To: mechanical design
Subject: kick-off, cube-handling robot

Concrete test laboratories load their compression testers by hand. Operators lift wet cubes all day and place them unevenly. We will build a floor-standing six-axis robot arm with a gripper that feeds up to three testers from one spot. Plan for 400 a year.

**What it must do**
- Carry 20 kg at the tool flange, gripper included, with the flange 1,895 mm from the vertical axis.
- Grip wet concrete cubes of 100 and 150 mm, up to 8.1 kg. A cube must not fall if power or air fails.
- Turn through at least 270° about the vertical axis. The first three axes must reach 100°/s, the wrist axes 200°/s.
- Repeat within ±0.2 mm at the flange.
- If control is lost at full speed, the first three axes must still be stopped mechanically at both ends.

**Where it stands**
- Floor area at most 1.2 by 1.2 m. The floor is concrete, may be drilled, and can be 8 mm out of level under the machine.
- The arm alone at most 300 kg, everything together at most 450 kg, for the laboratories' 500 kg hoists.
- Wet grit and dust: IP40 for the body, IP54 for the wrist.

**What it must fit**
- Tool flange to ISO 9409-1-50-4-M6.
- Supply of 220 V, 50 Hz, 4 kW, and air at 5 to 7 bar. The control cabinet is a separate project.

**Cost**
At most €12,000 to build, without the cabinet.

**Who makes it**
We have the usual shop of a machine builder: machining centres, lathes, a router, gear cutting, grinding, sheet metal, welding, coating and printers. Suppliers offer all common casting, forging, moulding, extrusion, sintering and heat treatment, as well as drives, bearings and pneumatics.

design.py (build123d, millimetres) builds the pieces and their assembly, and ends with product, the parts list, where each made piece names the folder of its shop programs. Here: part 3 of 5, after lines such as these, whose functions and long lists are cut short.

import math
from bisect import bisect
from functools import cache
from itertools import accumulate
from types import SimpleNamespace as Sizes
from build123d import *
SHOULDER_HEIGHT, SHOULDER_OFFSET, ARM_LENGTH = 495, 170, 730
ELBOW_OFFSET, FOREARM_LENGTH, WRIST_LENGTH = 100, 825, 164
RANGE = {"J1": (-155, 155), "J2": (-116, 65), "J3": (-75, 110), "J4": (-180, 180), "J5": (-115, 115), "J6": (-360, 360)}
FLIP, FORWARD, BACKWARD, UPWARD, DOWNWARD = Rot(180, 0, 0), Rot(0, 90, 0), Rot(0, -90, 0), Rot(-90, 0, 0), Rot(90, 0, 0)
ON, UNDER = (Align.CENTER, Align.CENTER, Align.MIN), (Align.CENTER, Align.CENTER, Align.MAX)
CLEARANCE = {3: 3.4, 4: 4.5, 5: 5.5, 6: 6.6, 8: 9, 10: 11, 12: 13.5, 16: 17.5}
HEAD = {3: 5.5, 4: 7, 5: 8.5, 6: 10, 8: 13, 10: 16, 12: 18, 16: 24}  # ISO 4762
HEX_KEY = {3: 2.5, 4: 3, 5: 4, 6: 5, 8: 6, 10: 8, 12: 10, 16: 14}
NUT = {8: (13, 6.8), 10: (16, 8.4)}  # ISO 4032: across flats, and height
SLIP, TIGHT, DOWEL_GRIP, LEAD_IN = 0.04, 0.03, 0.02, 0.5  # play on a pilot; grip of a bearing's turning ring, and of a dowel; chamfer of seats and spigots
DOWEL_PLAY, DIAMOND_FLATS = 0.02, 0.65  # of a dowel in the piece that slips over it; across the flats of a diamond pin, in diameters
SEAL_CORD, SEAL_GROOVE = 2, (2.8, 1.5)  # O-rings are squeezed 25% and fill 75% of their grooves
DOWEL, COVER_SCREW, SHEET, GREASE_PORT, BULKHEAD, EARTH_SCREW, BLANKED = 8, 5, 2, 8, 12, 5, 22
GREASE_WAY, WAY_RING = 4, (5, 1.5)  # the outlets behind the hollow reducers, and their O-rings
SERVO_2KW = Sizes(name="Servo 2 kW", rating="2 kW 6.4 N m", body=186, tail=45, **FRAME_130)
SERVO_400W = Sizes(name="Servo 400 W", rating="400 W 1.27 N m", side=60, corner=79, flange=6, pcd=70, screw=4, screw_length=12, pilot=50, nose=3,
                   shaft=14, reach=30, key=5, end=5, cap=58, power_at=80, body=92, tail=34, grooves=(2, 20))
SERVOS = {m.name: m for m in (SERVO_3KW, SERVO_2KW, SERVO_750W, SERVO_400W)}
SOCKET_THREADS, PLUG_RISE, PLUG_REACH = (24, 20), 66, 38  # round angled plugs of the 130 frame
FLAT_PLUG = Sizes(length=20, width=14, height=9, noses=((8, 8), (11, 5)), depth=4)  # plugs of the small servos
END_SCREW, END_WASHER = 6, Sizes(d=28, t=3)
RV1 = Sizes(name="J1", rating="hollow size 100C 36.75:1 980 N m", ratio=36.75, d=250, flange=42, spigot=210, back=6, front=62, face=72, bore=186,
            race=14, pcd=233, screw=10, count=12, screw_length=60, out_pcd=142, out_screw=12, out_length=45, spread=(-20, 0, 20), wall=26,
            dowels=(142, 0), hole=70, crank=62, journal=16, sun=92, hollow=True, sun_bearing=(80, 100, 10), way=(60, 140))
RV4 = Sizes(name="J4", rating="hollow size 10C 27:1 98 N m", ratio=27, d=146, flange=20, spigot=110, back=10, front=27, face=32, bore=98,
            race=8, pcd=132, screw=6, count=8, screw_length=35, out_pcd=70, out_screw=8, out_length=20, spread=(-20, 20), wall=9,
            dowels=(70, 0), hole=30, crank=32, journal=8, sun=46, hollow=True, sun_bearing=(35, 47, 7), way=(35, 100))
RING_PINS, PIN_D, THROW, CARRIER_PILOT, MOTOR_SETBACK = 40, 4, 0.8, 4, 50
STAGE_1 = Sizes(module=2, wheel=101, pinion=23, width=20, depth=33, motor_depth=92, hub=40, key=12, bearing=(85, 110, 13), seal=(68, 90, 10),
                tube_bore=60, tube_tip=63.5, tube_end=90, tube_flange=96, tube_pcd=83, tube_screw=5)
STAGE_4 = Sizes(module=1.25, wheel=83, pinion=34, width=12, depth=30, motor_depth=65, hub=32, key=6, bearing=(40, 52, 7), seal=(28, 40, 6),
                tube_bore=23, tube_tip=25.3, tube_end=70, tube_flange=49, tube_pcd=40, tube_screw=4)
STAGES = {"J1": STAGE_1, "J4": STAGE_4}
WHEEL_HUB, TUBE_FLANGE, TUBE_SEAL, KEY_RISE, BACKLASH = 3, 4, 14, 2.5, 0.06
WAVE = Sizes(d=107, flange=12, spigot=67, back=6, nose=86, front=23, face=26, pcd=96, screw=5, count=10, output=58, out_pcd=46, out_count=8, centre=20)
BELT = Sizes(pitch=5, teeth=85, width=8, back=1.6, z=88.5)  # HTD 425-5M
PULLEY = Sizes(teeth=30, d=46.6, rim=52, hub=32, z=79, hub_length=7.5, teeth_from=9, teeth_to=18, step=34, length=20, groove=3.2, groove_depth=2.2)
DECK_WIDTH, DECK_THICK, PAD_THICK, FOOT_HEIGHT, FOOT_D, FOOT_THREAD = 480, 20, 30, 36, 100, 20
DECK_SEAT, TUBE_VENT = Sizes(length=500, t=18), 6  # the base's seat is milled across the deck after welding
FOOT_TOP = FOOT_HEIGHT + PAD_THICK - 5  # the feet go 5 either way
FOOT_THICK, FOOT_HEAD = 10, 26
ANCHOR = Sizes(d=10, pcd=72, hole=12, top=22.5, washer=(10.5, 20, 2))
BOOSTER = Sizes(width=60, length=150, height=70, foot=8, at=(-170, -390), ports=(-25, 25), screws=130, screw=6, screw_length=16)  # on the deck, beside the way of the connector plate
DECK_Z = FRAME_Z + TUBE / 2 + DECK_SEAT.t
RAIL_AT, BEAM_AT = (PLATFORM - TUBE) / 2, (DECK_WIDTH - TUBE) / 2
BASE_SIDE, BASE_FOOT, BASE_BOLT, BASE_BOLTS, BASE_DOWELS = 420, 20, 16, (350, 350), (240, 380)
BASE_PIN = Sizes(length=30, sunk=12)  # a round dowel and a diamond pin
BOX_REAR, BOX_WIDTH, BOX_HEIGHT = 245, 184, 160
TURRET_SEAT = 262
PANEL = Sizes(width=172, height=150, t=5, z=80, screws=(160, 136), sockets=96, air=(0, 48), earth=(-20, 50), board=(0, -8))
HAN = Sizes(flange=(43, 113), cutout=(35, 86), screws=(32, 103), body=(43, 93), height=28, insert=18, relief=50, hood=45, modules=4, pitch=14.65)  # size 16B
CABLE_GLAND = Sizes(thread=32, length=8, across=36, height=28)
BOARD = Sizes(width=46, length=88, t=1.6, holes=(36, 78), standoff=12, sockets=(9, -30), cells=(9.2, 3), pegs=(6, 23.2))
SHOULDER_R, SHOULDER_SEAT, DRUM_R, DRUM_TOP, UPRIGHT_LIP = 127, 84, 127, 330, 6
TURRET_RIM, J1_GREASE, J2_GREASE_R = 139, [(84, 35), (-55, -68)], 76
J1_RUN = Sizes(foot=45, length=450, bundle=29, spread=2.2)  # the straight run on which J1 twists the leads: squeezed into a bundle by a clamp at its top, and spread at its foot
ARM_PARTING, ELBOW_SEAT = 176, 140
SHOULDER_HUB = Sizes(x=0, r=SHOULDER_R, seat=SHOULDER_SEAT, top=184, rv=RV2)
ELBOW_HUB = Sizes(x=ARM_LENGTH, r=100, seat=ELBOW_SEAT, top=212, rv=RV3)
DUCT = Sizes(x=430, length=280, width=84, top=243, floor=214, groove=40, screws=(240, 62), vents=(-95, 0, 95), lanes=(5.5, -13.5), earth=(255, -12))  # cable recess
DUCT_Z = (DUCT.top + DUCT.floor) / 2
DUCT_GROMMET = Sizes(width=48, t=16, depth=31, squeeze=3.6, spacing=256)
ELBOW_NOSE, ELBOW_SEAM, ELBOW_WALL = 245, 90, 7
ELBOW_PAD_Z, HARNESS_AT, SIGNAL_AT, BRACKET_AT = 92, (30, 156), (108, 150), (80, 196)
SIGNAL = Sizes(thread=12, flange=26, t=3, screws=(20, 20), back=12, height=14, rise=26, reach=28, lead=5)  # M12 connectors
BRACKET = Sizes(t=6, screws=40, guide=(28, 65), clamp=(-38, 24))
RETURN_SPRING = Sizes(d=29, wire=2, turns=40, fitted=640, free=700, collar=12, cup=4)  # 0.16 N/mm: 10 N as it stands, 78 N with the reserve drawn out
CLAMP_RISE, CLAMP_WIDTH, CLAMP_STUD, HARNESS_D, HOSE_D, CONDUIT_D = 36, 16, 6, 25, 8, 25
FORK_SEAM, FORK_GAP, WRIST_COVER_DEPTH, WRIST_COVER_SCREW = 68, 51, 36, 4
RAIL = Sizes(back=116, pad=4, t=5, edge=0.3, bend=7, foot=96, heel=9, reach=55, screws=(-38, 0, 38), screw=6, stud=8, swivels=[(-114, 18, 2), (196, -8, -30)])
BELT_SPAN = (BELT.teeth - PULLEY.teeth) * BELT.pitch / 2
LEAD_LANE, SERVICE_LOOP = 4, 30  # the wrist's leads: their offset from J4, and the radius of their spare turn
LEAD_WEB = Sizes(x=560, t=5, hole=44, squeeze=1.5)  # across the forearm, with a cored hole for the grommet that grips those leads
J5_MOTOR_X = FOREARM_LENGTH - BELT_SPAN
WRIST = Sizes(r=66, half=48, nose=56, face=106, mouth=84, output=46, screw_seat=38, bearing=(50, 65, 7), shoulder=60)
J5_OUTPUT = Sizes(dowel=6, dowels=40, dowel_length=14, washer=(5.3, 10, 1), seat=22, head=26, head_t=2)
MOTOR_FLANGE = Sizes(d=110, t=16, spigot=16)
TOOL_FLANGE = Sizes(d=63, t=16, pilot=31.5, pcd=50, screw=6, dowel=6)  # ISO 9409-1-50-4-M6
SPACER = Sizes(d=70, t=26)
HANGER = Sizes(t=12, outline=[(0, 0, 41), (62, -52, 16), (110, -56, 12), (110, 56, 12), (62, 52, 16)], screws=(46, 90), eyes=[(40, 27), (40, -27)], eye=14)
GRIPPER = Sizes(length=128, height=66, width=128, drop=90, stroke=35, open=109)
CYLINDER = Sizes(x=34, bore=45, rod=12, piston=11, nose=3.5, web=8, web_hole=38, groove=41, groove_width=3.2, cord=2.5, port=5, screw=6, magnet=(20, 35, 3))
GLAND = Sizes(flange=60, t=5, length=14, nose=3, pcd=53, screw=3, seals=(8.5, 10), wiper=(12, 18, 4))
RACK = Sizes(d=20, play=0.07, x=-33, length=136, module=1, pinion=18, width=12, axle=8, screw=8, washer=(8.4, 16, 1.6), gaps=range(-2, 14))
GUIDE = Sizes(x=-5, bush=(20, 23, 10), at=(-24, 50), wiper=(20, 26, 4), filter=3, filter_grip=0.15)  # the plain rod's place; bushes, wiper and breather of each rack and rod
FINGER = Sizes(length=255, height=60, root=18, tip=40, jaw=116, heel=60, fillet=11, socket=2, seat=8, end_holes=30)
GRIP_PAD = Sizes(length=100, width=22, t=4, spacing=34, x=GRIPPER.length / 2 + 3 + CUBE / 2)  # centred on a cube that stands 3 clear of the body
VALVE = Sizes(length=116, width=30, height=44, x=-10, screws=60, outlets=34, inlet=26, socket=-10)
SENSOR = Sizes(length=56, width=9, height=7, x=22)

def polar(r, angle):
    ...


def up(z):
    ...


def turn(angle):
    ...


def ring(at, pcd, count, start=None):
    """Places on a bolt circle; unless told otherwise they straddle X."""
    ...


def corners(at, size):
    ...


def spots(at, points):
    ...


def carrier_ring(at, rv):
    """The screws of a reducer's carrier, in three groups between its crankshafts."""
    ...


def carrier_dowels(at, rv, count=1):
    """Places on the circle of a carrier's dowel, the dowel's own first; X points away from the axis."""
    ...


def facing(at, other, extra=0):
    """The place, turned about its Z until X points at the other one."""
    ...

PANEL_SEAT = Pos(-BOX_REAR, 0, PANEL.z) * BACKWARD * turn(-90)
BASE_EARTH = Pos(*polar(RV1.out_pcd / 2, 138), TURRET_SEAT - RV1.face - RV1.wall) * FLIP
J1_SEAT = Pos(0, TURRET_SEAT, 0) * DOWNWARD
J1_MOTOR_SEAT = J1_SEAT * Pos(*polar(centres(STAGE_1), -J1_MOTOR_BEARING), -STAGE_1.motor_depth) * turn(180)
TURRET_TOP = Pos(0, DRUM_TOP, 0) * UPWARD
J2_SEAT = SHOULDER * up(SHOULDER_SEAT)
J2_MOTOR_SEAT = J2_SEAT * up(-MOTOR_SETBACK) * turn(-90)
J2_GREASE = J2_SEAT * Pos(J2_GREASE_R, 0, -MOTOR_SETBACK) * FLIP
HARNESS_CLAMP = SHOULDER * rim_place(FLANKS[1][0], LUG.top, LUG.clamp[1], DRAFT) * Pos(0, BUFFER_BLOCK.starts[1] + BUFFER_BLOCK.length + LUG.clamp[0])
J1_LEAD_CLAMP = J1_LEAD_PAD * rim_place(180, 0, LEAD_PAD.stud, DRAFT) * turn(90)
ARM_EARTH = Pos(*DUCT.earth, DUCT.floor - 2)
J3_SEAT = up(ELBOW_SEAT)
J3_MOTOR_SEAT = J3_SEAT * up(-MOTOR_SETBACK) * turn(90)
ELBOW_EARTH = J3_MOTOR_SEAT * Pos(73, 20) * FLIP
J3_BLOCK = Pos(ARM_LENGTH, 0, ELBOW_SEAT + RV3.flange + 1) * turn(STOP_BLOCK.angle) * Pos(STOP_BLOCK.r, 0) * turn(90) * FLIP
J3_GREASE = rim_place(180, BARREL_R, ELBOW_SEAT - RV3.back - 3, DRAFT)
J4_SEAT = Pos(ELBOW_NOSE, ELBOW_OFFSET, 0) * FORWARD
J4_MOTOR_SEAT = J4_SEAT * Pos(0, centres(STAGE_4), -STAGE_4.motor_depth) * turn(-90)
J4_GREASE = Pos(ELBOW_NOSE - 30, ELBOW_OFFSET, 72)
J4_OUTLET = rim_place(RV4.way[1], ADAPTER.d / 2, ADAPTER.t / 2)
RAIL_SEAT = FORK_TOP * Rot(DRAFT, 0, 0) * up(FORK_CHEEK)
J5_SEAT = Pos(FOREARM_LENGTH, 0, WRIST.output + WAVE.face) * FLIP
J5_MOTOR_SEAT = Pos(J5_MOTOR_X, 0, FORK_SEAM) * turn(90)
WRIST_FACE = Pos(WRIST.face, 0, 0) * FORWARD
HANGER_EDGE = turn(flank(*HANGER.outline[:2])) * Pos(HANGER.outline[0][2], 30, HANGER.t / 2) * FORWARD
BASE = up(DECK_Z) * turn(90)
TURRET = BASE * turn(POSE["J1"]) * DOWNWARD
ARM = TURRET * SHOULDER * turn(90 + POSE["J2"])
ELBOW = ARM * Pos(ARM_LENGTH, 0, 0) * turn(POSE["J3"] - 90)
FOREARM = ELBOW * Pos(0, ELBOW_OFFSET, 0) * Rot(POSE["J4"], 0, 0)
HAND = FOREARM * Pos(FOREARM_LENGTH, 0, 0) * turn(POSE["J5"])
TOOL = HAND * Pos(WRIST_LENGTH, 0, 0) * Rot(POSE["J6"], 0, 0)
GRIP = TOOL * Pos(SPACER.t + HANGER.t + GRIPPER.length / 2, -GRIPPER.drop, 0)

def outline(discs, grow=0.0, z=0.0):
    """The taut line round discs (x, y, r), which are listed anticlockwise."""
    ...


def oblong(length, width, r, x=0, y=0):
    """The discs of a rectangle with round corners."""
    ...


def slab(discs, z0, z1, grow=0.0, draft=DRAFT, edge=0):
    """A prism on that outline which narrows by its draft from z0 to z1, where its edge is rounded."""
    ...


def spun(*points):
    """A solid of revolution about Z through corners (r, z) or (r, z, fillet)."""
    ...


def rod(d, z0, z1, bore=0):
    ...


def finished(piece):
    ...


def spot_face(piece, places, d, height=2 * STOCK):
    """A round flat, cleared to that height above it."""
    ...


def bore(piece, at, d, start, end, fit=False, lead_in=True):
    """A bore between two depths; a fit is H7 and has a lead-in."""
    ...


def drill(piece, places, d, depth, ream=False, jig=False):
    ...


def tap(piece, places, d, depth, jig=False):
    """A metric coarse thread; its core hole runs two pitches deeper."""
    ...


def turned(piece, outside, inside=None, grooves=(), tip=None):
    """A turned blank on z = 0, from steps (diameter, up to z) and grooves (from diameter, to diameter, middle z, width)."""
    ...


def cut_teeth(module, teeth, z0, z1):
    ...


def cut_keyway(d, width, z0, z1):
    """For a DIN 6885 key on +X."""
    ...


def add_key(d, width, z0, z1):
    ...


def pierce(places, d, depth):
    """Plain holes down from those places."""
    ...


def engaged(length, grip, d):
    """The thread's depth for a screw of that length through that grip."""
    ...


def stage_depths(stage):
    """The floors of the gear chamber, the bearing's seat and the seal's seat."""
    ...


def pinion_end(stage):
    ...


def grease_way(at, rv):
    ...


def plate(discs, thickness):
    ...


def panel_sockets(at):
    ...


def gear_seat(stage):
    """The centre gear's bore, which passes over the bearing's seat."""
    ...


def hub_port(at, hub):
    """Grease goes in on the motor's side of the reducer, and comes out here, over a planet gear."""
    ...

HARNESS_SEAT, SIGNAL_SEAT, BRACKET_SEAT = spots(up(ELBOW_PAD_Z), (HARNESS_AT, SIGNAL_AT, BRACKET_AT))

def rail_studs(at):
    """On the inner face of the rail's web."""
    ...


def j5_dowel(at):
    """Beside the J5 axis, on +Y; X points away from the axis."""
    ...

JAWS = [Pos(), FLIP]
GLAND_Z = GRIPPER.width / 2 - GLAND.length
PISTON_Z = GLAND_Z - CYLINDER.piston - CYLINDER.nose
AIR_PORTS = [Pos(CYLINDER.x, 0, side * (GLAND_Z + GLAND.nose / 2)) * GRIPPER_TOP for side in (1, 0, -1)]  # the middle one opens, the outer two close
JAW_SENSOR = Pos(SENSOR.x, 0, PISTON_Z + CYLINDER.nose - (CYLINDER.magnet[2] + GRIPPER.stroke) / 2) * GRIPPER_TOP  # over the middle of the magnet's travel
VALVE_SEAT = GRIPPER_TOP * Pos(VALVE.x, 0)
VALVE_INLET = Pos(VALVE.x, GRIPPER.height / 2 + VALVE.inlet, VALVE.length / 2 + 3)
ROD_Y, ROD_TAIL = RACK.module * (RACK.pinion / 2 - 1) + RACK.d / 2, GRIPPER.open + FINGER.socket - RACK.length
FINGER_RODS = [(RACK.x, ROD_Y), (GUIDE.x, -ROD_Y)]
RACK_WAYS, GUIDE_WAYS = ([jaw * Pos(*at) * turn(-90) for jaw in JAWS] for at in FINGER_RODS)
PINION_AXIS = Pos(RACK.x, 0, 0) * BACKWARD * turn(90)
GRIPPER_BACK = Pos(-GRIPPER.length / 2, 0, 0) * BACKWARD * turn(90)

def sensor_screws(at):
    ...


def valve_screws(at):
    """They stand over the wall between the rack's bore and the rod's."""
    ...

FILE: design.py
def make_gripper_body():
    with BuildPart() as block:
        Box(GRIPPER.length, GRIPPER.height, GRIPPER.width)
        mouths, depth = [jaw * Pos(CYLINDER.x, 0, GRIPPER.width / 2) for jaw in JAWS], (GRIPPER.width - CYLINDER.web) / 2
        for mouth in mouths:
            bore(block, mouth, CYLINDER.bore, 0, depth, fit=True)
            tap(block, ring(mouth, GLAND.pcd, 4), GLAND.screw, 8)
        bore(block, mouths[0], CYLINDER.web_hole, depth, depth + CYLINDER.web + 0.5)
        for mouth in (at * up(GRIPPER.width / 2) for at in RACK_WAYS + GUIDE_WAYS):
            drill(block, [mouth], GUIDE.bush[1], GRIPPER.width + 0.5, ream=True)
            bore(block, mouth, GUIDE.wiper[1], 0, GUIDE.wiper[2], fit=True)
        floor = PINION_AXIS * up(-RACK.width / 2)
        spot_face(block, [floor], BLANKED, (GRIPPER.length + RACK.width) / 2 + RACK.x)
        tap(block, [floor], 6, 13)
        drill(block, AIR_PORTS, 3, (GRIPPER.height - CYLINDER.web_hole) / 2 + 1)
        tap(block, AIR_PORTS, CYLINDER.port, 6.5)
        tap(block, sensor_screws(JAW_SENSOR), 3, 7)
        tap(block, valve_screws(VALVE_SEAT), 4, 8)
        tap(block, corners(GRIPPER_BACK, HANGER.screws), TOOL_FLANGE.screw, 14.5)
    return finished(block)


@cache
def make_piston():
    length = GRIPPER.open - PISTON_Z
    with BuildPart() as piston:
        turned(piston, [(CYLINDER.magnet[0] - 0.15, CYLINDER.nose), (CYLINDER.bore - 0.1, CYLINDER.nose + CYLINDER.piston), (CYLINDER.rod - SLIP, length)],
               grooves=[(CYLINDER.bore, CYLINDER.groove, CYLINDER.nose + CYLINDER.piston / 2, CYLINDER.groove_width)])
        tap(piston, [up(length)], CYLINDER.screw, 13, jig=True)
    return finished(piston)


@cache
def make_rod_gland():
    length = GLAND.length + GLAND.t
    with BuildPart() as gland:
        turned(gland, [(CYLINDER.bore - 6, GLAND.nose), (CYLINDER.bore - SLIP, GLAND.length), (GLAND.flange, length)],
               [(CYLINDER.rod, length - GLAND.wiper[2]), (GLAND.wiper[1], length)],
               grooves=[(CYLINDER.bore, CYLINDER.groove, GLAND.seals[0], CYLINDER.groove_width), (CYLINDER.rod, 15.2, GLAND.seals[1], 2.6)])
        drill(gland, ring(up(length), GLAND.pcd, 4), CLEARANCE[GLAND.screw], GLAND.t + 0.5, jig=True)
    return finished(gland)


def rack_gaps():
    return [k * math.pi * RACK.module - ROD_TAIL for k in RACK.gaps]


def finger_rod(bar):
    turned(bar, [(RACK.d - RACK.play, RACK.length)])
    tap(bar, [up(RACK.length)], RACK.screw, 15, jig=True)


def make_guide_rod():
    with BuildPart() as guide:
        finger_rod(guide)
    return finished(guide)


@cache
def make_rack():
    line, slope = RACK.d / 2 - RACK.module, math.tan(math.radians(20))
    half, root, tip = (math.pi / 2 + BACKLASH) * RACK.module / 2, -1.25 * RACK.module, 1.1 * RACK.module
    with BuildPart() as rack:
        finger_rod(rack)
        with BuildSketch(Plane.XZ):
            with Locations([(line, z) for z in rack_gaps()]):
                Polygon((root, -half - root * slope), (tip, -half - tip * slope), (tip, half + tip * slope), (root, half + root * slope), align=None)
        extrude(amount=RACK.d, both=True, mode=Mode.SUBTRACT)
    return finished(rack)


def make_jaw_pinion():
    with BuildPart() as gear:
        turned(gear, [(RACK.module * (RACK.pinion + 2), RACK.width)], [(RACK.axle, RACK.width)])
        cut_teeth(RACK.module, RACK.pinion, 0, RACK.width)
    return finished(gear)


@cache
def make_finger():
    """One finger serves both sides. The piston pulls it by a shoulder screw with play all round, and so takes no side load."""
    end, inner = FINGER.length - FINGER.heel, FINGER.root - FINGER.tip
    step = end - FINGER.jaw
    with BuildPart() as finger:
        with BuildSketch(Plane.XZ) as side:
            Polygon((-FINGER.heel, 0), (step, 0), (step, inner), (end, inner), (end, FINGER.root), (-FINGER.heel, FINGER.root), align=None)
            fillet(side.vertices().sort_by_distance((step, 0, 0))[0], FINGER.fillet)
        extrude(amount=FINGER.height / 2, both=True)
        for at in spots(Pos(), FINGER_RODS):
            bore(finger, at * FLIP, RACK.d, 0, FINGER.socket, fit=True)
        drill(finger, spots(up(FINGER.root), [*FINGER_RODS, (CYLINDER.x, 0)]), CLEARANCE[RACK.screw], FINGER.root + 0.5)
        spot_face(finger, spots(up(FINGER.seat), FINGER_RODS), RACK.washer[1] + 1, FINGER.root - FINGER.seat)
        spot_face(finger, [Pos(CYLINDER.x, 0, RACK.width)], RACK.washer[1] + 1, FINGER.root - RACK.width)
        tap(finger, ring(Pos(end, 0, FINGER.root - FINGER.tip / 2) * FORWARD, FINGER.end_holes, 2, 90), RACK.screw, 14, jig=True)  # for extensions
    return finished(finger)


@cache
def make_grip_pad():
    with BuildPart() as pad:
        plate(oblong(GRIP_PAD.length, GRIP_PAD.width, 3), GRIP_PAD.t)
    return finished(pad)


# ================================================================ Bought: servo motors, with the flange's face on z = 0, the shaft on +Z and the sockets on +X
def cut_seal_groove(spigot, z=0):
    """For the O-ring round a spigot, in the face at that height."""
    mean = spigot + 4 + SEAL_CORD
    add(rod(mean + SEAL_GROOVE[0], z - SEAL_GROOVE[1], z + SEAL_GROOVE[1], mean - SEAL_GROOVE[0]), mode=Mode.SUBTRACT)


def motor_layout(m):
    """Along the motor: the bearings' width, the front and back of its inner room, and the winding's end."""
    width = round(m.side / 10)
    front, back = -4 - width, width - m.body
    return width, front, back, back + round(0.22 * m.body)


def motor_sockets(at, m):
    """The power and brake socket, then the encoder's."""
    return [at * Pos(x, 0, z) * FORWARD for x, z in ((m.side / 2, -m.power_at), (m.cap / 2, -m.body - min(18, m.tail / 2)))]


def plug_nose(k):
    return slab(oblong(*FLAT_PLUG.noses[k], 2), -FLAT_PLUG.depth, 0, draft=0)


def add_socket(m, k):
    at = motor_sockets(Pos(), m)[k]
    if m.side > 100:
        add(at * slab(oblong(32, 32, 3), -4, 4, draft=0))
        add(at * rod(SOCKET_THREADS[k], 4, 20, SOCKET_THREADS[k] - 6))
    else:
        add(at * turn(90) * plug_nose(k), mode=Mode.SUBTRACT)

@cache
def make_motor_frame(name):
    m = SERVOS[name]
    _, front, back, _ = motor_layout(m)
    with BuildPart() as frame:
        Box(m.side, m.side, m.body, align=UNDER)
        add(spun((0, 0), (m.corner / 2, 0), (m.corner / 2, -m.flange), (m.pcd / 2 + 1, -m.flange), (m.pcd / 2 + 1, 4 - m.body), (m.pcd / 2 - 3, -m.body), (0, -m.body)),
            mode=Mode.INTERSECT)
        for side in map(turn, (0, 90, 180, 270)):  # cooling grooves
            with Locations(side * Pos(m.side / 2, 0, -2 * m.flange)), GridLocations(0, m.grooves[1], 1, m.grooves[0]):
                Box(m.side / 22, m.side / 18, 0.55 * m.body, align=UNDER, mode=Mode.SUBTRACT)
        for z in (-1.5 * m.flange, -2.5 * m.flange - 0.55 * m.body) if m.side > 100 else ():  # the seams of the end shields
            with BuildSketch(Plane.XY.offset(z)):
                Circle(m.corner)
                add(Face(outline(oblong(m.side - 2, m.side - 2, 1))) & Face(Wire.make_circle(m.pcd / 2)), mode=Mode.SUBTRACT)
            extrude(amount=1, mode=Mode.SUBTRACT)
        pierce(ring(up(-m.flange), m.pcd, 4), HEAD[m.screw] + 2, m.body)
        pierce(ring(Pos(), m.pcd, 4), CLEARANCE[m.screw], m.flange)
        add(spun((0, 0), (m.pilot / 2 - SLIP / 2, 0), (m.pilot / 2 - SLIP / 2, m.nose - LEAD_IN), (m.pilot / 2 - LEAD_IN, m.nose), (0, m.nose)))
        add([rod(0.76 * m.side, back, front), rod(2 * m.shaft, -m.body, -4), rod(m.shaft + 5, -4, m.nose)], mode=Mode.SUBTRACT)
        add_socket(m, 0)
    return frame.part


@cache
def make_motor_stator(name):
    m = SERVOS[name]
    _, front, _, end = motor_layout(m)
    with BuildPart() as stator:
        add(rod(0.76 * m.side, end + m.side / 10, front - m.side / 10, 0.46 * m.side))  # laminations
        add(rod(0.7 * m.side, end + 1, front - 1, 0.5 * m.side))  # winding heads
    return stator.part


@cache
def make_motor_rotor(name):
    m = SERVOS[name]
    _, front, back, end = motor_layout(m)
    with BuildPart() as rotor:
        add(rod(m.shaft - SLIP, -m.body - 8, m.reach))
        add([rod(m.shaft + 4, back + SLIP, front - SLIP), rod(m.shaft + 4, 0, m.nose + 1)])
        add(rod(0.45 * m.side, end + m.side / 10, front - m.side / 10))  # magnets
        add(rod(0.55 * m.side, end - 7, end - 4))  # brake disc
        add(rod(0.5 * m.cap, -m.body - 8, -m.body - 6))  # code disc
        add_key(m.shaft, m.key, m.nose + 6, m.reach - 1)
        pierce([up(m.reach)], m.end, 18)
    return rotor.part


@cache
def make_motor_brake(name):
    m = SERVOS[name]
    _, _, back, end = motor_layout(m)
    with BuildPart() as brake:
        add(rod(0.7 * m.side, back, end - 1, m.shaft + 6))
        add(rod(0.57 * m.side, end - 7.2, end - 3.8), mode=Mode.SUBTRACT)
    return brake.part


@cache
def make_motor_encoder(name):
    m = SERVOS[name]
    with BuildPart() as encoder:
        add(slab(oblong(m.cap, m.cap, 0.28 * m.cap), -m.body, -m.body - m.tail, draft=0, edge=m.cap / 16))
        pierce([up(-m.body)], 0.6 * m.cap, 12)
        pierce(ring(up(-m.body), m.pcd, 4), HEAD[m.screw] + 2, m.tail)
        for at in corners(up(-m.body - m.tail) * FLIP, (0.6 * m.cap, 0.6 * m.cap)) if m.side > 100 else ():  # the cap's sunk screws
            pierce([at], HEAD[4] + 2, 5)
            add(at * up(-5) * make_screw("ISO4762", 4, 8))
        add_socket(m, 1)
    return encoder.part


@cache
def make_ring(hole, outside, width):
    with BuildPart() as band:
        Cylinder(outside / 2, width, align=ON)
        Hole(hole / 2)
    return band.part


def make_motor_bearing(name):
    m = SERVOS[name]
    return make_ring(m.shaft, 2 * m.shaft, motor_layout(m)[0])


def motor_bearings(at, m):
    return [at * up(motor_layout(m)[1]), at * up(-m.body)]


@cache
def make_angled_plug(d):
    with BuildPart() as plug:
        add(spun((0, 20), (d / 2, 20), (d / 2, 8), (d / 2 + 4, 8), (d / 2 + 4, 28), (13, 31), (13, PLUG_RISE - 10), (0, PLUG_RISE - 10)))
        add(up(PLUG_RISE) * FORWARD * spun((0, -19), (18, -19, 10), (18, 16), (12, 22), (11, PLUG_REACH), (0, PLUG_REACH)))
    return plug.part


@cache
def make_flat_plug(k):
    with BuildPart() as plug:
        plate(oblong(FLAT_PLUG.length, FLAT_PLUG.width, 3), FLAT_PLUG.height)
        add(plug_nose(k))
    return plug.part


# ================================================================ Bought: cycloidal reducers; their spur teeth are left off and the lobes stand just clear of the pins
def rv_layout(rv):
    """Along the reducer: the two ends of the ring pins, and the two faces of the planet gears."""
    planets = -rv.back - 13 if rv.hollow else rv.face - 12
    return rv.race - rv.back, rv.front - rv.race - 6, planets, planets + 10


def cranks(at, rv):
    return ring(at, 2 * rv.crank, 3, 0)


def carrier_posts(rv, grow, z0, z1):
    inner, outer = rv.hole / 2 + 5, rv.bore / 2 - 8
    r = min((outer - inner) / 2, 0.15 * rv.crank + 2)
    shape = [(inner + r, 0, r - 1), (*polar(outer - r, -19), r), (*polar(outer - r, 19), r)]
    return [turn(angle) * slab(shape, z0, z1, grow, draft=0) for angle in (60, 180, 300)]


def make_reducer_case(rv):
    first, last, _, _ = rv_layout(rv)
    with BuildPart() as case:
        add([rod(rv.d, 0, rv.flange, rv.bore), rod(rv.spigot - SLIP, -rv.back, rv.front, rv.bore)])
        cut_seal_groove(rv.spigot)
        pierce(ring(up(rv.flange), rv.pcd, rv.count), CLEARANCE[rv.screw], rv.flange)
        with Locations(up(first)), PolarLocations(rv.bore / 2, RING_PINS):
            Cylinder(PIN_D / 2, last - first, align=ON)
    return case.part


def make_reducer_carrier(rv):
    first, last, planets, _ = rv_layout(rv)
    journal, pilot = rv.bore - 2 * rv.race - SLIP, rv.bore - rv.race - SLIP
    with BuildPart() as carrier:
        add([rod(pilot, -rv.back - 2, -rv.back - SLIP), rod(journal, -rv.back - 1, first), *carrier_posts(rv, 0, first, last),
             rod(journal, last, rv.face), rod(pilot, last + rv.race + SLIP, rv.face)])
        Hole(rv.hole / 2)
        pierce(cranks(up(last + 8 if rv.hollow else rv.face), rv), rv.journal, rv.face + rv.back + 3)
        pierce(carrier_ring(up(rv.face), rv), rv.out_screw, carrier_thread(rv))
        pierce(carrier_dowels(up(rv.face), rv), DOWEL, 10)
        if rv.hollow:
            pierce(ring(up(rv.face), STAGES[rv.name].tube_pcd, 3), STAGES[rv.name].tube_screw, 10)
            _, outside, width = rv.sun_bearing
            add([sun_bearing_place(Pos(), rv) * rod(d, 0, depth) for d, depth in ((outside, width), (outside - 5, width + 1))], mode=Mode.SUBTRACT)
            pierce([grease_way(up(rv.face), rv)], GREASE_WAY, rv.face - last)
        else:
            pierce(cranks(up(rv.face), rv), 2 * rv.crank - rv.sun + 1, rv.face - planets + 1)
            cut_seal_groove(face_seal(rv) - 4, rv.face)
    return carrier.part


def sun_bearing_place(at, rv):
    """In the back of a hollow reducer's carrier."""
    return at * up(-rv.back - 2)


def face_seal(rv):
    """The bore of the O-ring in the output face of a reducer whose grease reaches the link."""
    return rv.bore - rv.race - 10


def carrier_thread(rv):
    return engaged(rv.out_length, rv.wall, rv.out_screw)


def make_cycloid_disc(rv):
    first, last, _, _ = rv_layout(rv)
    thickness, tip = (last - first) / 2 - 1, (rv.bore - PIN_D) / 2 - THROW - 0.2
    with BuildPart() as disc:
        with BuildSketch():
            Circle(tip)
            with PolarLocations(tip + 0.018 * rv.bore, RING_PINS - 1):
                Circle(0.018 * rv.bore + 1.5 * THROW, mode=Mode.SUBTRACT)
            with PolarLocations(rv.crank, 3):
                Circle(0.8 * rv.journal, mode=Mode.SUBTRACT)
            Circle(rv.hole / 2, mode=Mode.SUBTRACT)
        extrude(amount=thickness)
        add(carrier_posts(rv, THROW + 0.5, 0, thickness), mode=Mode.SUBTRACT)
    return disc.part


def cycloid_discs(at, rv):
    """The two discs run in opposite phase."""
    first, last, _, _ = rv_layout(rv)
    return [at * Pos(THROW, 0, first + 0.5), at * Pos(-THROW, 0, (first + last) / 2 + 0.5)]


def make_crankshaft(rv):
    first, last, low, high = rv_layout(rv)
    with BuildPart() as crank:
        add([rod(rv.journal, min(low, -rv.back), max(high, last + 8)), rod(2 * rv.crank - rv.sun - 1, low, high)])
        with Locations(*cycloid_discs(Pos(), rv)):
            Cylinder(0.8 * rv.journal, (last - first) / 2 - 1, align=ON)
    return crank.part


def make_main_bearing(rv):
    return make_ring(rv.bore - 2 * rv.race, rv.bore, rv.race)


def main_bearings(at, rv):
    return [at * up(-rv.back), at * up(rv_layout(rv)[1])]


def make_output_seal(rv):
    return make_lip_seal(rv.bore - rv.race, rv.bore, 5)


def make_sun_shaft(rv):
    stage, (_, _, _, high) = STAGES[rv.name], rv_layout(rv)
    (chamber, end, _), (hole, _, width) = stage_depths(stage), rv.sun_bearing
    with BuildPart() as sun:
        add([rod(rv.sun, -stage.depth, high), rod(gear_seat(stage) - SLIP, -chamber, -stage.depth), rod(stage.bearing[0] + 0.02, -end, -chamber)])  # m5
        add(sun_bearing_place(Pos(), rv) * spun((0, -2), (hole / 2 + 2, -2), (hole / 2 + 2, 0), (hole / 2, 0), (hole / 2, width), (0, width)))
        add_key(gear_seat(stage), stage.key, -stage.depth - stage.width, -stage.depth)
        Hole(rv.hole / 2, 2 * end)
    return sun.part


def make_input_gear(rv):
    m, (_, _, low, high) = SERVO_2KW, rv_layout(rv)
    shaft_end, mouth = m.reach - MOTOR_SETBACK, m.nose + 3 - MOTOR_SETBACK
    with BuildPart() as gear:
        add([rod(rv.hole - 5, mouth, shaft_end + 5), rod(20, shaft_end, low), rod(rv.sun, low, high)])
        pierce([up(shaft_end)], m.shaft, m.reach)
        cut_keyway(m.shaft, m.key, mouth, shaft_end)
        pierce([up(high)], CLEARANCE[END_SCREW], high)
        pierce([up(high)], HEAD[END_SCREW] + 1, 8)
    return gear.part


# ================================================================ Bought: strain-wave units, without their teeth
@cache
def make_circular_spline(with_shaft):
    with BuildPart() as housing:
        add([rod(WAVE.d, 0, WAVE.flange, 62), rod(WAVE.spigot - SLIP, -WAVE.back, 0, SERVO_400W.shaft if with_shaft else 62), rod(WAVE.nose - SLIP, WAVE.flange, WAVE.front, 62)])
        add(rod(76, 15, 22), mode=Mode.SUBTRACT)
        if not with_shaft:
            cut_seal_groove(WAVE.spigot)
        pierce(ring(up(WAVE.flange), WAVE.pcd, WAVE.count), CLEARANCE[WAVE.screw], WAVE.flange)
    return housing.part


def make_crossed_roller():
    return make_ring(54, 76, 7)


@cache
def make_flexspline():
    with BuildPart() as cup:
        add([rod(61, 1, 13, 59.6), rod(61, 13, 15 - SLIP), rod(54 - SLIP, 14, WAVE.face), rod(WAVE.output - SLIP, 22 + SLIP, WAVE.face)])
        pierce([up(WAVE.face)], WAVE.centre, CARRIER_PILOT + 1)
        pierce(ring(up(WAVE.face), WAVE.out_pcd, WAVE.out_count), WAVE.screw, 10)
        pierce([j5_dowel(up(WAVE.face) * turn(180))], J5_OUTPUT.dowel, 7)
    return cup.part


@cache
def make_wave_generator(with_shaft):
    m = SERVO_400W
    shaft_end = m.reach - MOTOR_FLANGE.spigot - MOTOR_FLANGE.t
    pulley = WRIST.output + WAVE.face - PULLEY.z
    with BuildPart() as cam:
        with BuildSketch(Plane.XY.offset(1)):
            Ellipse(29.6, 29.1)
        extrude(amount=9)
        if with_shaft:
            add([rod(m.shaft - SLIP, pulley - PULLEY.length, 1), rod(20, SLIP, 1), rod(20, pulley, -WAVE.back - SLIP)])
            add_key(m.shaft, m.key, pulley - PULLEY.length + 1, pulley - 1)
        else:
            add(rod(26, shaft_end - 20, 1))
            pierce([up(shaft_end)], m.shaft, 20)
            cut_keyway(m.shaft, m.key, shaft_end - 20, shaft_end)
            pierce([up(10)], CLEARANCE[m.end], 20)
            pierce([up(10)], HEAD[m.end] + 1, 7)
    return cam.part


def make_belt():
    """HTD 425-5M-8; its teeth are drawn on the free runs only."""
    with BuildPart() as belt:
        with BuildSketch():
            SlotCenterToCenter(BELT_SPAN, PULLEY.d + 2 * BELT.back)
            SlotCenterToCenter(BELT_SPAN, PULLEY.d, mode=Mode.SUBTRACT)
            with GridLocations(BELT.pitch, PULLEY.d - 0.8, 23, 2):
                Circle(1.5)
        extrude(amount=BELT.width)
    return belt.part


# ================================================================ Bought: standard parts and fittings
@cache
def make_screw(standard, d, length):
    top = {"ISO4762": d, "ISO7380": 0.55 * d, "ISO4026": 0}[standard]
    head = {"ISO4762": [(HEAD[d] / 2, 0), (HEAD[d] / 2, 0.9 * d), (0.45 * HEAD[d], d)],
            "ISO7380": [(0.95 * d, 0), (0.95 * d, 0.08 * d), (0.86 * d, 0.22 * d), (0.42 * d, top)], "ISO4026": []}[standard]
    tip = min(0.12 * d, 0.6)
    with BuildPart() as screw:
        add(spun((0, -length), (d / 2 - tip, -length), (d / 2, tip - length), (d / 2, 0), *head, (0, top)))
        with BuildSketch(Plane.XY.offset(top)):
            RegularPolygon((HEX_KEY[d] if standard == "ISO4762" else 0.55 * d) / 2, 6, major_radius=False)
        extrude(amount=-0.45 * d, mode=Mode.SUBTRACT)
    return screw.part


@cache
def make_dowel(d, length):
    with BuildPart() as pin:
        Cylinder(d / 2, length, align=ON)
        chamfer(pin.edges().filter_by(GeomType.CIRCLE), d / 10)
    return pin.part


@cache
def make_diamond_pin(d, length, sunk, play):
    """Its round shank is pressed in. Its head is a slip fit, and four flats leave it two lands across X, which is in line with the round dowel or pilot:
    an error in their distance does not bind it."""
    with BuildPart() as pin:
        add([make_dowel(d, sunk), make_dowel(d - play, length)])
        with Locations([up(sunk) * turn(angle) * Pos(DIAMOND_FLATS * d / 2, 0) for angle in (30, 150, 210, 330)]):
            Box(d, d, length, align=(Align.MIN, Align.CENTER, Align.MIN), mode=Mode.SUBTRACT)
    return pin.part


def add_hexagon(across, z0, z1):
    with BuildSketch(Plane.XY.offset(z0)) as sketch:
        RegularPolygon(across / 2, 6, major_radius=False)
    extrude(sketch.sketch, z1 - z0)


def make_shoulder_screw():
    """ISO 7379."""
    shoulder = RACK.width + 0.2
    with BuildPart() as axle:
        add([rod(6, -11, 0), rod(RACK.axle - SLIP, 0, shoulder), rod(13, shoulder, shoulder + 5.5)])
        with BuildSketch(Plane.XY.offset(shoulder + 2.5)):
            RegularPolygon(2, 6, major_radius=False)
        extrude(amount=3, mode=Mode.SUBTRACT)
    return axle.part


@cache
def make_thin_nut(d):
    with BuildPart() as nut:
        add_hexagon(1.5 * d, 0, d / 2)
        Hole(d / 2)
    return nut.part


@cache
def make_nut(d):
    across, height = NUT[d]
    with BuildPart() as nut:
        add_hexagon(across, 0, height)
        Hole(d / 2)
    return nut.part


def foot_anchors(at):
    return ring(at, ANCHOR.pcd, 2, 90)


def make_floor_anchor():
    """Its length in the floor is left off."""
    with BuildPart() as stud:
        Cylinder(ANCHOR.d / 2, ANCHOR.top, align=ON)
        chamfer(stud.edges().sort_by(Axis.Z)[-1], LEAD_IN)
    return stud.part


@cache
def make_levelling_foot():
    """It stays put under its anchors while the spindle is turned."""
    with BuildPart() as foot:
        add(spun((0, 0), (FOOT_D / 2, 0), (FOOT_D / 2, FOOT_THICK, 3), (25, FOOT_THICK), (16, 14), (0, 14)))
        pierce(foot_anchors(up(FOOT_THICK)), ANCHOR.hole, FOOT_THICK)
        add(make_foot_spindle(), mode=Mode.SUBTRACT)
    return foot.part


@cache
def make_foot_spindle():
    """Its head is captive in the foot."""
    with BuildPart() as spindle:
        add([rod(FOOT_HEAD, 4, 8), rod(FOOT_THREAD, 8, FOOT_TOP)])
        add_hexagon(24, 14, 21)
    return spindle.part


def ball_track(hole, outside, width, play=0):
    return up(width / 2) * Solid.make_torus((hole + outside) / 4, (outside - hole) / 7 + play)


def make_inner_ring(hole, outside, width):
    with BuildPart() as race:
        add(rod(hole + (outside - hole) / 3, 0, width, hole))
        add(ball_track(hole, outside, width, SLIP), mode=Mode.SUBTRACT)
    return race.part


def make_outer_ring(hole, outside, width):
    """With the balls, cage and seals as one ring."""
    with BuildPart() as race:
        add([rod(outside, 0, width, hole + (outside - hole) / 3 + SLIP), ball_track(hole, outside, width)])
    return race.part


@cache
def make_lip_seal(hole, outside, width):
    with BuildPart() as seal:
        add(rod(outside, 0, width, hole))
        add(rod(outside - 2.5, 1.5, width, hole + 2.5), mode=Mode.SUBTRACT)
        add(spun((hole / 2, width - 3), (hole / 2 - 0.3, width - 2), (hole / 2 - 0.3, width - 0.5), (hole / 2, width)))  # the lip, as moulded
    return seal.part


@cache
def make_o_ring(hole, cord):
    with BuildPart() as o_ring:
        Torus((hole + cord) / 2, cord / 2)
    return o_ring.part


def make_buffer(size):
    with BuildPart() as buffer:
        add(spun((0, 0), (size.d / 2, 0), (size.d / 2, size.height, 3), (0, size.height)))
        Cylinder(size.stud / 2, size.length, align=UNDER)
    return buffer.part


def make_eyebolt():
    """Its eye turns on the screw into the line of the sling, and lifts the arm without its platform; the two are drawn as one."""
    with BuildPart() as eye:
        add(spun((0, -20), (6, -20), (6, 0), (15, 0), (15, 6), (9, 11), (8, 15), (0, 15)))
        with Locations(up(28) * DOWNWARD):
            Torus(21, 5.5)
    return eye.part


@cache
def make_grease_fitting(nipple):
    with BuildPart() as fitting:
        Cylinder(GREASE_PORT / 2, GREASE_PORT, align=UNDER)
        add_hexagon(11, 0, 4)
        if nipple:
            add(spun((0, 4), (2.5, 4), (2.2, 8), (3.3, 10), (2, 13), (0, 13)))
    return fitting.part


@cache
def make_conduit_clamp(d, play, stud):
    with BuildPart() as clamp:
        Cylinder(CLAMP_STUD / 2, stud, align=UNDER)
        add_hexagon(11, 0, CLAMP_RISE - d / 2 - 2)
        add(up(CLAMP_RISE) * FORWARD * rod(d + 11, -CLAMP_WIDTH / 2, CLAMP_WIDTH / 2, d + play))
    return clamp.part


def spring_cup():
    """Under z = 0: it closes on the return spring's end turn."""
    return rod(CONDUIT_D + 11, -RETURN_SPRING.cup, 0, RETURN_SPRING.d + RETURN_SPRING.wire)


def make_conduit_guide():
    with BuildPart() as guide:
        add([make_conduit_clamp(CONDUIT_D, 1, BRACKET.t), Pos(-CLAMP_WIDTH / 2, 0, CLAMP_RISE) * FORWARD * spring_cup()])
    return guide.part


def make_conduit_collar():
    with BuildPart() as collar:
        add([rod(CONDUIT_D + 11, 0, RETURN_SPRING.collar, CONDUIT_D), spring_cup()])
    return collar.part


def make_conduit_swivel():
    """A slide ring with rounded mouths, whose screw sits in the ear. It turns on its stud as J5 bends the conduit; the two are drawn as one."""
    hole, half = CONDUIT_D / 2 + 0.5, CLAMP_WIDTH / 2
    with BuildPart() as swivel:
        Cylinder(RAIL.stud / 2, RAIL.t + 9, align=UNDER)
        add_hexagon(14, 0, CLAMP_RISE - hole - 1)
        add(up(CLAMP_RISE) * FORWARD * spun((hole, -half, 3), (hole + 4, -half), (hole + 4, half), (hole, half, 3)))
        add(Pos(0, -hole - 8, CLAMP_RISE) * FORWARD * slab(oblong(12, 13, 3), -6, 6, draft=0))
    return swivel.part


def make_return_spring(path):
    """Wound round the start of that path, with a closed turn at each end."""
    s, points = RETURN_SPRING, []
    closed = s.wire + 0.3
    pitch = (s.fitted - s.wire - 2 * closed) / (s.turns - 2)
    for k in range(12 * s.turns + 1):
        turns = k / 12
        run = s.wire / 2 + closed * turns + (pitch - closed) * min(max(turns - 1, 0), s.turns - 2)
        way = path % (run / path.length)
        points.append(Plane(path @ (run / path.length), way.cross(Vector(0, 1, 0)), way).from_local_coords(polar(s.d / 2, 360 * turns)))
    coil = Edge.make_spline(points)
    with BuildPart() as spring:
        with BuildSketch(Plane(coil @ 0, z_dir=coil % 0)) as wire:
            Circle(s.wire / 2)
        sweep(wire.sketch, coil, is_frenet=True)
    return spring.part


@cache
def make_base_socket():
    with BuildPart() as socket:
        plate(oblong(*HAN.flange, 4), 4)
        pierce(corners(up(4), HAN.screws), CLEARANCE[4], 4)
        plate(oblong(*HAN.body, 5), HAN.height)
        Box(HAN.cutout[0] - 2, HAN.cutout[1] - 2, HAN.insert, align=UNDER)
        with Locations(up(-HAN.insert)), GridLocations(0, HAN.pitch, 1, HAN.modules + 1):  # the gaps beside its modules
            Box(HAN.cutout[0], 0.5, HAN.insert / 2, align=ON, mode=Mode.SUBTRACT)
        with BuildSketch(Plane.YZ), Locations((0, -HAN.relief / 2)):  # the frame that the leads are tied to
            Rectangle(HAN.cutout[1] - 2, HAN.relief)
            Rectangle(HAN.cutout[1] - 14, HAN.relief - 2 * HAN.insert, mode=Mode.SUBTRACT)
        extrude(amount=1, both=True)
        with Locations((0, 0, 12)), GridLocations(HAN.body[0] + 3, 50, 2, 2):  # locking levers
            Box(3, 12, HAN.height, align=ON)
    return socket.part


@cache
def make_base_plug():
    with BuildPart() as hood:
        add(slab(oblong(*HAN.body, 5), 0, HAN.hood, draft=0, edge=4))
        pierce([up(HAN.hood)], CABLE_GLAND.thread, 12)
    return hood.part


@cache
def make_cable_gland():
    g = CABLE_GLAND
    with BuildPart() as gland:
        add(spun((0, -g.length), (g.thread / 2, -g.length), (g.thread / 2, 0), (g.across / 2 - 1, 0), (g.across / 2 - 1, g.height, 4), (0, g.height)))
        add_hexagon(g.across, 0, 6)
        add_hexagon(g.across, 11, 22)
        Hole(HARNESS_D / 2)
    return gland.part


@cache
def make_air_fitting(thread, length):
    """A push-in fitting."""
    with BuildPart() as fitting:
        Cylinder(thread / 2, length, align=UNDER)
        add_hexagon(thread + 5, 0, 6)
        Cylinder(thread / 2 + 2, 15, align=ON)
        Hole(thread / 4)
    return fitting.part


def make_signal_socket():
    with BuildPart() as socket:
        plate(oblong(SIGNAL.flange, SIGNAL.flange, 3), SIGNAL.t)
        pierce(corners(up(SIGNAL.t), SIGNAL.screws), CLEARANCE[3], SIGNAL.t)
        add(rod(SIGNAL.thread, -SIGNAL.back, SIGNAL.height))
    return socket.part


@cache
def make_signal_plug():
    with BuildPart() as plug:
        add([rod(15, 6, SIGNAL.rise + 7), up(SIGNAL.rise) * FORWARD * rod(11, 0, SIGNAL.reach)])
        pierce([up(SIGNAL.height)], SIGNAL.thread, SIGNAL.height)
    return plug.part


def valve_outlets():
    """In the gripper's frame: one in the valve's side beside each port of the cylinders."""
    return [Pos(VALVE.x, GRIPPER.height / 2 + VALVE.outlets, at.position.Z) * FORWARD * up(VALVE.width / 2 + 3) for at in AIR_PORTS]


def make_valve():
    with BuildPart() as valve:
        add(slab(oblong(VALVE.width, VALVE.length, 2), 0, VALVE.height, draft=0, edge=1))
        pierce(valve_screws(up(VALVE.height)), CLEARANCE[4], VALVE.height)
        add(Pos(0, -VALVE.socket, VALVE.height) * rod(SIGNAL.thread, -1, SIGNAL.height))
        add([VALVE_SEAT.inverse() * at * rod(d, -5, 0) for at, d in [(VALVE_INLET, HOSE_D + 4), *((at, 8) for at in valve_outlets())]])  # push-in collars
    return valve.part


def make_jaw_sensor():
    with BuildPart() as sensor:
        plate(oblong(SENSOR.width, SENSOR.length, 2), SENSOR.height)
        pierce(sensor_screws(up(SENSOR.height)), CLEARANCE[3], SENSOR.height)
    return sensor.part


def booster_screws(at):
    return ring(at, BOOSTER.screws, 2, 90)


def make_pressure_booster():
    """Its first port feeds the base, and the second takes the laboratory's air."""
    with BuildPart() as booster:
        plate(oblong(BOOSTER.width, BOOSTER.length, 4), BOOSTER.foot)
        pierce(booster_screws(up(BOOSTER.foot)), CLEARANCE[BOOSTER.screw], BOOSTER.foot)
        add(slab(oblong(BOOSTER.width - 4, BOOSTER.length - 40, 4), BOOSTER.foot / 2, BOOSTER.height, draft=0, edge=2))
        add([Pos(0, y) * rod(HOSE_D + 4, BOOSTER.height - 1, BOOSTER.height + 5) for y in BOOSTER.ports])  # push-in collars
    return booster.part


def make_breather():
    """It shuts the tail of a rack's or rod's bore against dust."""
    with BuildPart() as disc:
        Cylinder((GUIDE.bush[1] + GUIDE.filter_grip) / 2, GUIDE.filter, align=ON)
    return disc.part


def make_sealing_cap():
    """As moulded, before the bore squeezes it."""
    with BuildPart() as cap:
        Cylinder(BLANKED / 2 + 0.4, 4, align=UNDER)
        pierce([up(-1.5)], BLANKED - 5, 4)
    return cap.part


def make_brush_grommet(stage):
    """It goes in round the threaded leads, which turn in its bristles. Slit and bristles are left off."""
    with BuildPart() as grommet:
        add([rod(stage.tube_bore + 0.1, -10, 0, stage.tube_bore - 5), rod(stage.tube_tip, 0, 2, stage.tube_bore - 5)])
    return grommet.part


def make_lead_grommet():
    """It grips the wrist's four leads; its slits are left off."""
    with BuildPart() as grommet:
        r, back = (LEAD_WEB.hole + LEAD_WEB.squeeze) / 2, -LEAD_WEB.t
        add(spun((0, back - 4), (r - 2, back - 4), (r + 1, back - 1), (r, back), (r, 0), (r + 4, 0), (r + 4, 3), (0, 3)))
        pierce(corners(up(3), (2 * LEAD_LANE, 2 * LEAD_LANE)), 5, LEAD_WEB.t + 7)
    return grommet.part


def make_duct_grommet():
    """As moulded: its cover squeezes it by 10%. Its slits are left off."""
    g = DUCT_GROMMET
    with BuildPart() as grommet:
        with BuildSketch(Plane.XY.offset(g.squeeze / 2)):
            SlotOverall(g.width, g.t, rotation=90)
        extrude(amount=-g.depth - g.squeeze)
        add([Pos(0, y, DUCT_Z - DUCT.top) * FORWARD * rod(d, -g.t, g.t) for y, d in zip(DUCT.lanes, (HARNESS_D, HOSE_D))], mode=Mode.SUBTRACT)
    return grommet.part


# ================================================================ Where the drives and fittings stand
def both(frame, seat):
    return [frame * at for at in seat]


def tube_place(carrier, rv):
    return carrier * up(rv.face + TUBE_FLANGE) * FLIP


def shaft_end(rotor, stage):
    return rotor * up(pinion_end(stage))


def bearing_place(at, stage):
    return at * up(-stage_depths(stage)[1])


CASE_1, CARRIER_1, MOTOR_1 = TURRET * J1_SEAT, BASE * up(TURRET_SEAT) * FLIP, TURRET * J1_MOTOR_SEAT
CASE_2, CARRIER_2, MOTOR_2 = TURRET * J2_SEAT, ARM * up(SHOULDER_SEAT), TURRET * J2_MOTOR_SEAT
CASE_3, CARRIER_3, MOTOR_3 = ELBOW * J3_SEAT, ARM * Pos(ARM_LENGTH, 0, ELBOW_SEAT), ELBOW * J3_MOTOR_SEAT
CASE_4, CARRIER_4, MOTOR_4 = ELBOW * J4_SEAT, FOREARM * Pos(ELBOW_NOSE, 0, 0) * FORWARD, ELBOW * J4_MOTOR_SEAT
CASE_5, CARRIER_5, MOTOR_5 = FOREARM * J5_SEAT, HAND * up(WRIST.output + WAVE.face) * FLIP, FOREARM * J5_MOTOR_SEAT
CASE_6, CARRIER_6, MOTOR_6 = HAND * WRIST_FACE * up(MOTOR_FLANGE.t), TOOL * FORWARD * turn(-90) * up(-TOOL_FLANGE.t - WAVE.face), HAND * WRIST_FACE * up(-MOTOR_FLANGE.spigot) * turn(90)
SUN_1, ROTOR_1 = facing(CASE_1, MOTOR_1), facing(MOTOR_1, CASE_1, 180 / STAGE_1.pinion)
SUN_4, ROTOR_4 = facing(CASE_4, MOTOR_4), facing(MOTOR_4, CASE_4, 180 / STAGE_4.pinion)
J5_SCREW_SEAT = HAND * up(WRIST.screw_seat) * FLIP
INPUT_2, INPUT_3, INPUT_6 = MOTOR_2 * up(MOTOR_SETBACK), MOTOR_3 * up(MOTOR_SETBACK), CASE_6 * turn(90)
PULLEYS = [FOREARM * Pos(J5_MOTOR_X, 0, PULLEY.z) * turn(90), FOREARM * Pos(FOREARM_LENGTH, 0, PULLEY.z)]
FEET = corners(Pos(), (2 * RAIL_AT, 2 * RAIL_AT))
ANCHORS = [anchor for at in FEET for anchor in foot_anchors(facing(at, Pos()))]
BASE_PINS = corners(BASE * up(-BASE_PIN.sunk), BASE_DOWELS)[::2]
PANEL_AT = BASE * PANEL_SEAT
EARTHS = [PANEL_AT * Pos(*PANEL.earth) * FLIP, BASE * BASE_EARTH, ARM * ARM_EARTH, ELBOW * ELBOW_EARTH]
SOCKETS = [*panel_sockets(PANEL_AT), ELBOW * HARNESS_SEAT * turn(90)]
BOARD_AT = PANEL_AT * Pos(*PANEL.board, PANEL.t - BOARD.standoff) * FLIP
BOOSTER_AT = up(DECK_Z - DECK_SEAT.t + DECK_THICK) * Pos(*BOOSTER.at)
HUB_TOPS = [ARM * Pos(hub.x, 0, hub.top) for hub in (SHOULDER_HUB, ELBOW_HUB)]
DUCT_TOP, PLATE_AT, BRACKET_TOP = ARM * Pos(DUCT.x, 0, DUCT.top), FOREARM * Pos(J5_MOTOR_X, 0, FORK_SEAM), ELBOW * BRACKET_SEAT * up(BRACKET.t)
STOP_AT = ARM * J3_BLOCK
# Each reducer lies between its nipple and its plug. J1 drains into the base, behind the connector plate, and has a vent on top as well
NIPPLES = [TURRET * TURRET_TOP * Pos(*J1_GREASE[0]), TURRET * J2_GREASE, ELBOW * J3_GREASE, ELBOW * J4_GREASE]
ADAPTER_AT = CARRIER_4 * up(RV4.face - CARRIER_PILOT)
OUTLETS = [grease_way(CARRIER_1 * up(RV1.face + RV1.wall), RV1), TURRET * TURRET_TOP * Pos(*J1_GREASE[1]), hub_port(ARM, SHOULDER_HUB), hub_port(ARM, ELBOW_HUB), ADAPTER_AT * J4_OUTLET]
FLANGE_FACE = TOOL * FORWARD * turn(-90)
HANGER_AT = FLANGE_FACE * up(SPACER.t)
PISTONS = [GRIP * jaw * Pos(CYLINDER.x, 0, PISTON_Z) for jaw in JAWS]
GLANDS = [GRIP * jaw * Pos(CYLINDER.x, 0, GLAND_Z) for jaw in JAWS]
FINGERS = [GRIP * jaw * up(GRIPPER.open) for jaw in JAWS]
ROD_WAYS = both(GRIP, RACK_WAYS + GUIDE_WAYS)
ROD_SCREW_SEATS = [at for finger in FINGERS for at in spots(finger * up(FINGER.seat), FINGER_RODS)]
PAD_MIDDLE = (GRIP_PAD.x, 0, FINGER.root - FINGER.tip)

CLAMPS = [TURRET * HARNESS_CLAMP, ELBOW * BRACKET_SEAT * Pos(*BRACKET.guide) * turn(-12) * FLIP, HANGER_AT * HANGER_EDGE * turn(155), BRACKET_TOP * Pos(*BRACKET.clamp) * turn(-10)]
VALVE_TOP = GRIP * VALVE_SEAT * up(VALVE.height)
SWIVELS = rail_studs(FOREARM * RAIL_SEAT)
SIGNAL_PLUGS = [ELBOW * SIGNAL_SEAT * turn(90), VALVE_TOP * Pos(0, -VALVE.socket) * turn(-90)]

# ================================================================ Cables: each stop is (body, point, direction), with None for the direction unless the cable passes right through it
BEND = 3.8  # radius of the corners, in diameters
FRAMES = {"ground": BASE * turn(90) * DOWNWARD, "turret": TURRET, "lower arm": ARM, "elbow": ELBOW, "forearm": FOREARM, "wrist": HAND, "tool": GRIP}
UNTWISTED = BASE * turn(sum(RANGE["J1"]) / 2) * DOWNWARD  # the turret stands at mid-range while the leads are laid parallel and clamped
ROBOT_CABLE, ROBOT_HOSE, ROBOT_EARTH = (f"{kind}, torsion-rated for +-360 deg/m" for kind in ("screened PUR robot cable", "PU robot air hose", "single-core PUR robot cable"))


def point(at, xyz=(0, 0, 0)):
    return (at * Pos(*xyz)).position


def heading(at, xyz=(0, 0, 1)):
    return (point(at, xyz) - point(at)).normalized()


def via(link, *points):
    return [(link, point(FRAMES[link], p), None) for p in points]


def along(link, xyz, way, at=None):
    return [(link, point(at or FRAMES[link], xyz), heading(at or FRAMES[link], way))]


def cable(d, finish, stops, name=None):
    """Straight runs from stop to stop, with round corners."""
    through, last = [], len(stops) - 1
    for k, (link, p, way) in enumerate(stops):
        come = (p - stops[k - 1][1]).normalized() if k else None
        go = (stops[k + 1][1] - p).normalized() if k < last else None
        if way is not None or k in (0, last):
            through.append([link, p, next(v for v in (way, come, go) if v is not None)])
        else:
            lead = BEND * d * math.tan(math.radians(come.get_angle(go)) / 2)
            through += [[link, p - come * lead, come], [link, p + go * lead, go]] if lead > 2 else [[link, p, (come + go).normalized()]]
    return {"d": d, "finish": finish, **({"name": name} if name else {}), "through": through}


def from_base(x, y):
    """Straight in from the connector plate; a lead is tied to its socket's frame."""
    return via("ground", (x, y, HAN.insert - PANEL.t - BOX_REAR), (x, y, 75 - BOX_REAR))


def through_j1(d, start, knee, lane, arch, *onward):
    """A lead's diameter and its way: down to a knee just over the deck, which also lets the plate be drawn out, straight up through the J1 tube to the lead clamp, and over to the end of its arch.
    lane: its angle round the bundle, or None in the middle."""
    (x, z), r = (0, 0) if lane is None else polar((J1_RUN.bundle - d) / 2, lane), BEND * d
    low = J1_RUN.foot - r
    bow, foot = point(FRAMES["ground"], (knee[0], low, knee[1])), point(UNTWISTED, (J1_RUN.spread * x, low, J1_RUN.spread * z))
    inward, upward = (foot - bow).normalized(), heading(BASE)
    held = point(J1_LEAD_CLAMP, (0, 0, CLAMP_RISE)) + Vector(x, -CLAMP_WIDTH / 2, z)
    return d, (start + [("ground", bow, None), ("ground", foot - inward * r, inward), ("ground", foot + upward * r, upward)]
               + along("turret", held, (0, 1, 0)) + via("turret", (held.X, arch[1], held.Z), arch, *onward))


def to_harness_clamp(d, way, x, y, z):
    """On from the end of an arch: down, and round until the lead runs along the harness clamp's axis at that place."""
    arch, corner = way[-1][1], point(CLAMPS[0], (x + BEND * d + 3, y, CLAMP_RISE + z))
    return way + [("turret", Vector(arch.X, arch.Y, corner.Z), None), ("turret", corner, None)]


def module(k):
    """Along a connector, the middle of its module 1 to 4."""
    return HAN.pitch * (k - (HAN.modules + 1) / 2)


def from_elbow(x, y, level, *loop):
    """From the back of the harness socket, where each lead is tied to its frame, straight down to that level, and on in a loop that lets the socket be lifted 80 for wiring."""
    return via("elbow", *[(HARNESS_AT[0] + x, HARNESS_AT[1] + y, z) for z in (ELBOW_PAD_Z - HAN.insert, level)], *loop)


def through_j4(i, j):
    """The leads lie loose from the socket's frame to the grommet in the forearm's web, 0.8 m or more: J4 twists them by 225 degrees a metre at most, and they are rated for 360."""
    y, z = i * LEAD_LANE, j * LEAD_LANE
    x, axis = module(4 if i > 0 else 3), ELBOW_OFFSET + y
    loop = [(HARNESS_AT[0] + x, 84 + y, 50 + z), (135 + z, 55 + y, 44 + z), (135 + z, 55 + y, -50 - z), (70 - z, axis, -50 - z), (70 - z, axis, z)]
    return (from_elbow(x, -9 - 3.5 * j, 50 + z, *loop) + along("elbow", (150, axis, z), (1, 0, 0))
            + [stop for run in (-LEAD_WEB.t - 8, 4) for stop in along("forearm", (LEAD_WEB.x + run, y, z), (1, 0, 0))])


def through_j5(y, z, lane, end):
    """Under the idle cover lies a spare turn, which is drawn through the trunnion to plug the J6 motor outside the wrist.
    A tie holds the turn, and another holds the leads to the motor; they are left off."""
    spare = [stop for k in range(5) for stop in along("forearm", (0, -SERVICE_LOOP, z - 1.5 * k), (1, 0, 0), FOREARM * Pos(742, -10) * turn(90 * k))]
    return (via("forearm", (625, y, lane - 20), (684 + lane, y, lane - 32), (684 + lane, y, z)) + spare + via("forearm", (FOREARM_LENGTH + lane, -8 - lane / 2, z - 6))
            + via("wrist", (lane, -8 - lane / 2, -35), (end, 34.5, -35)))
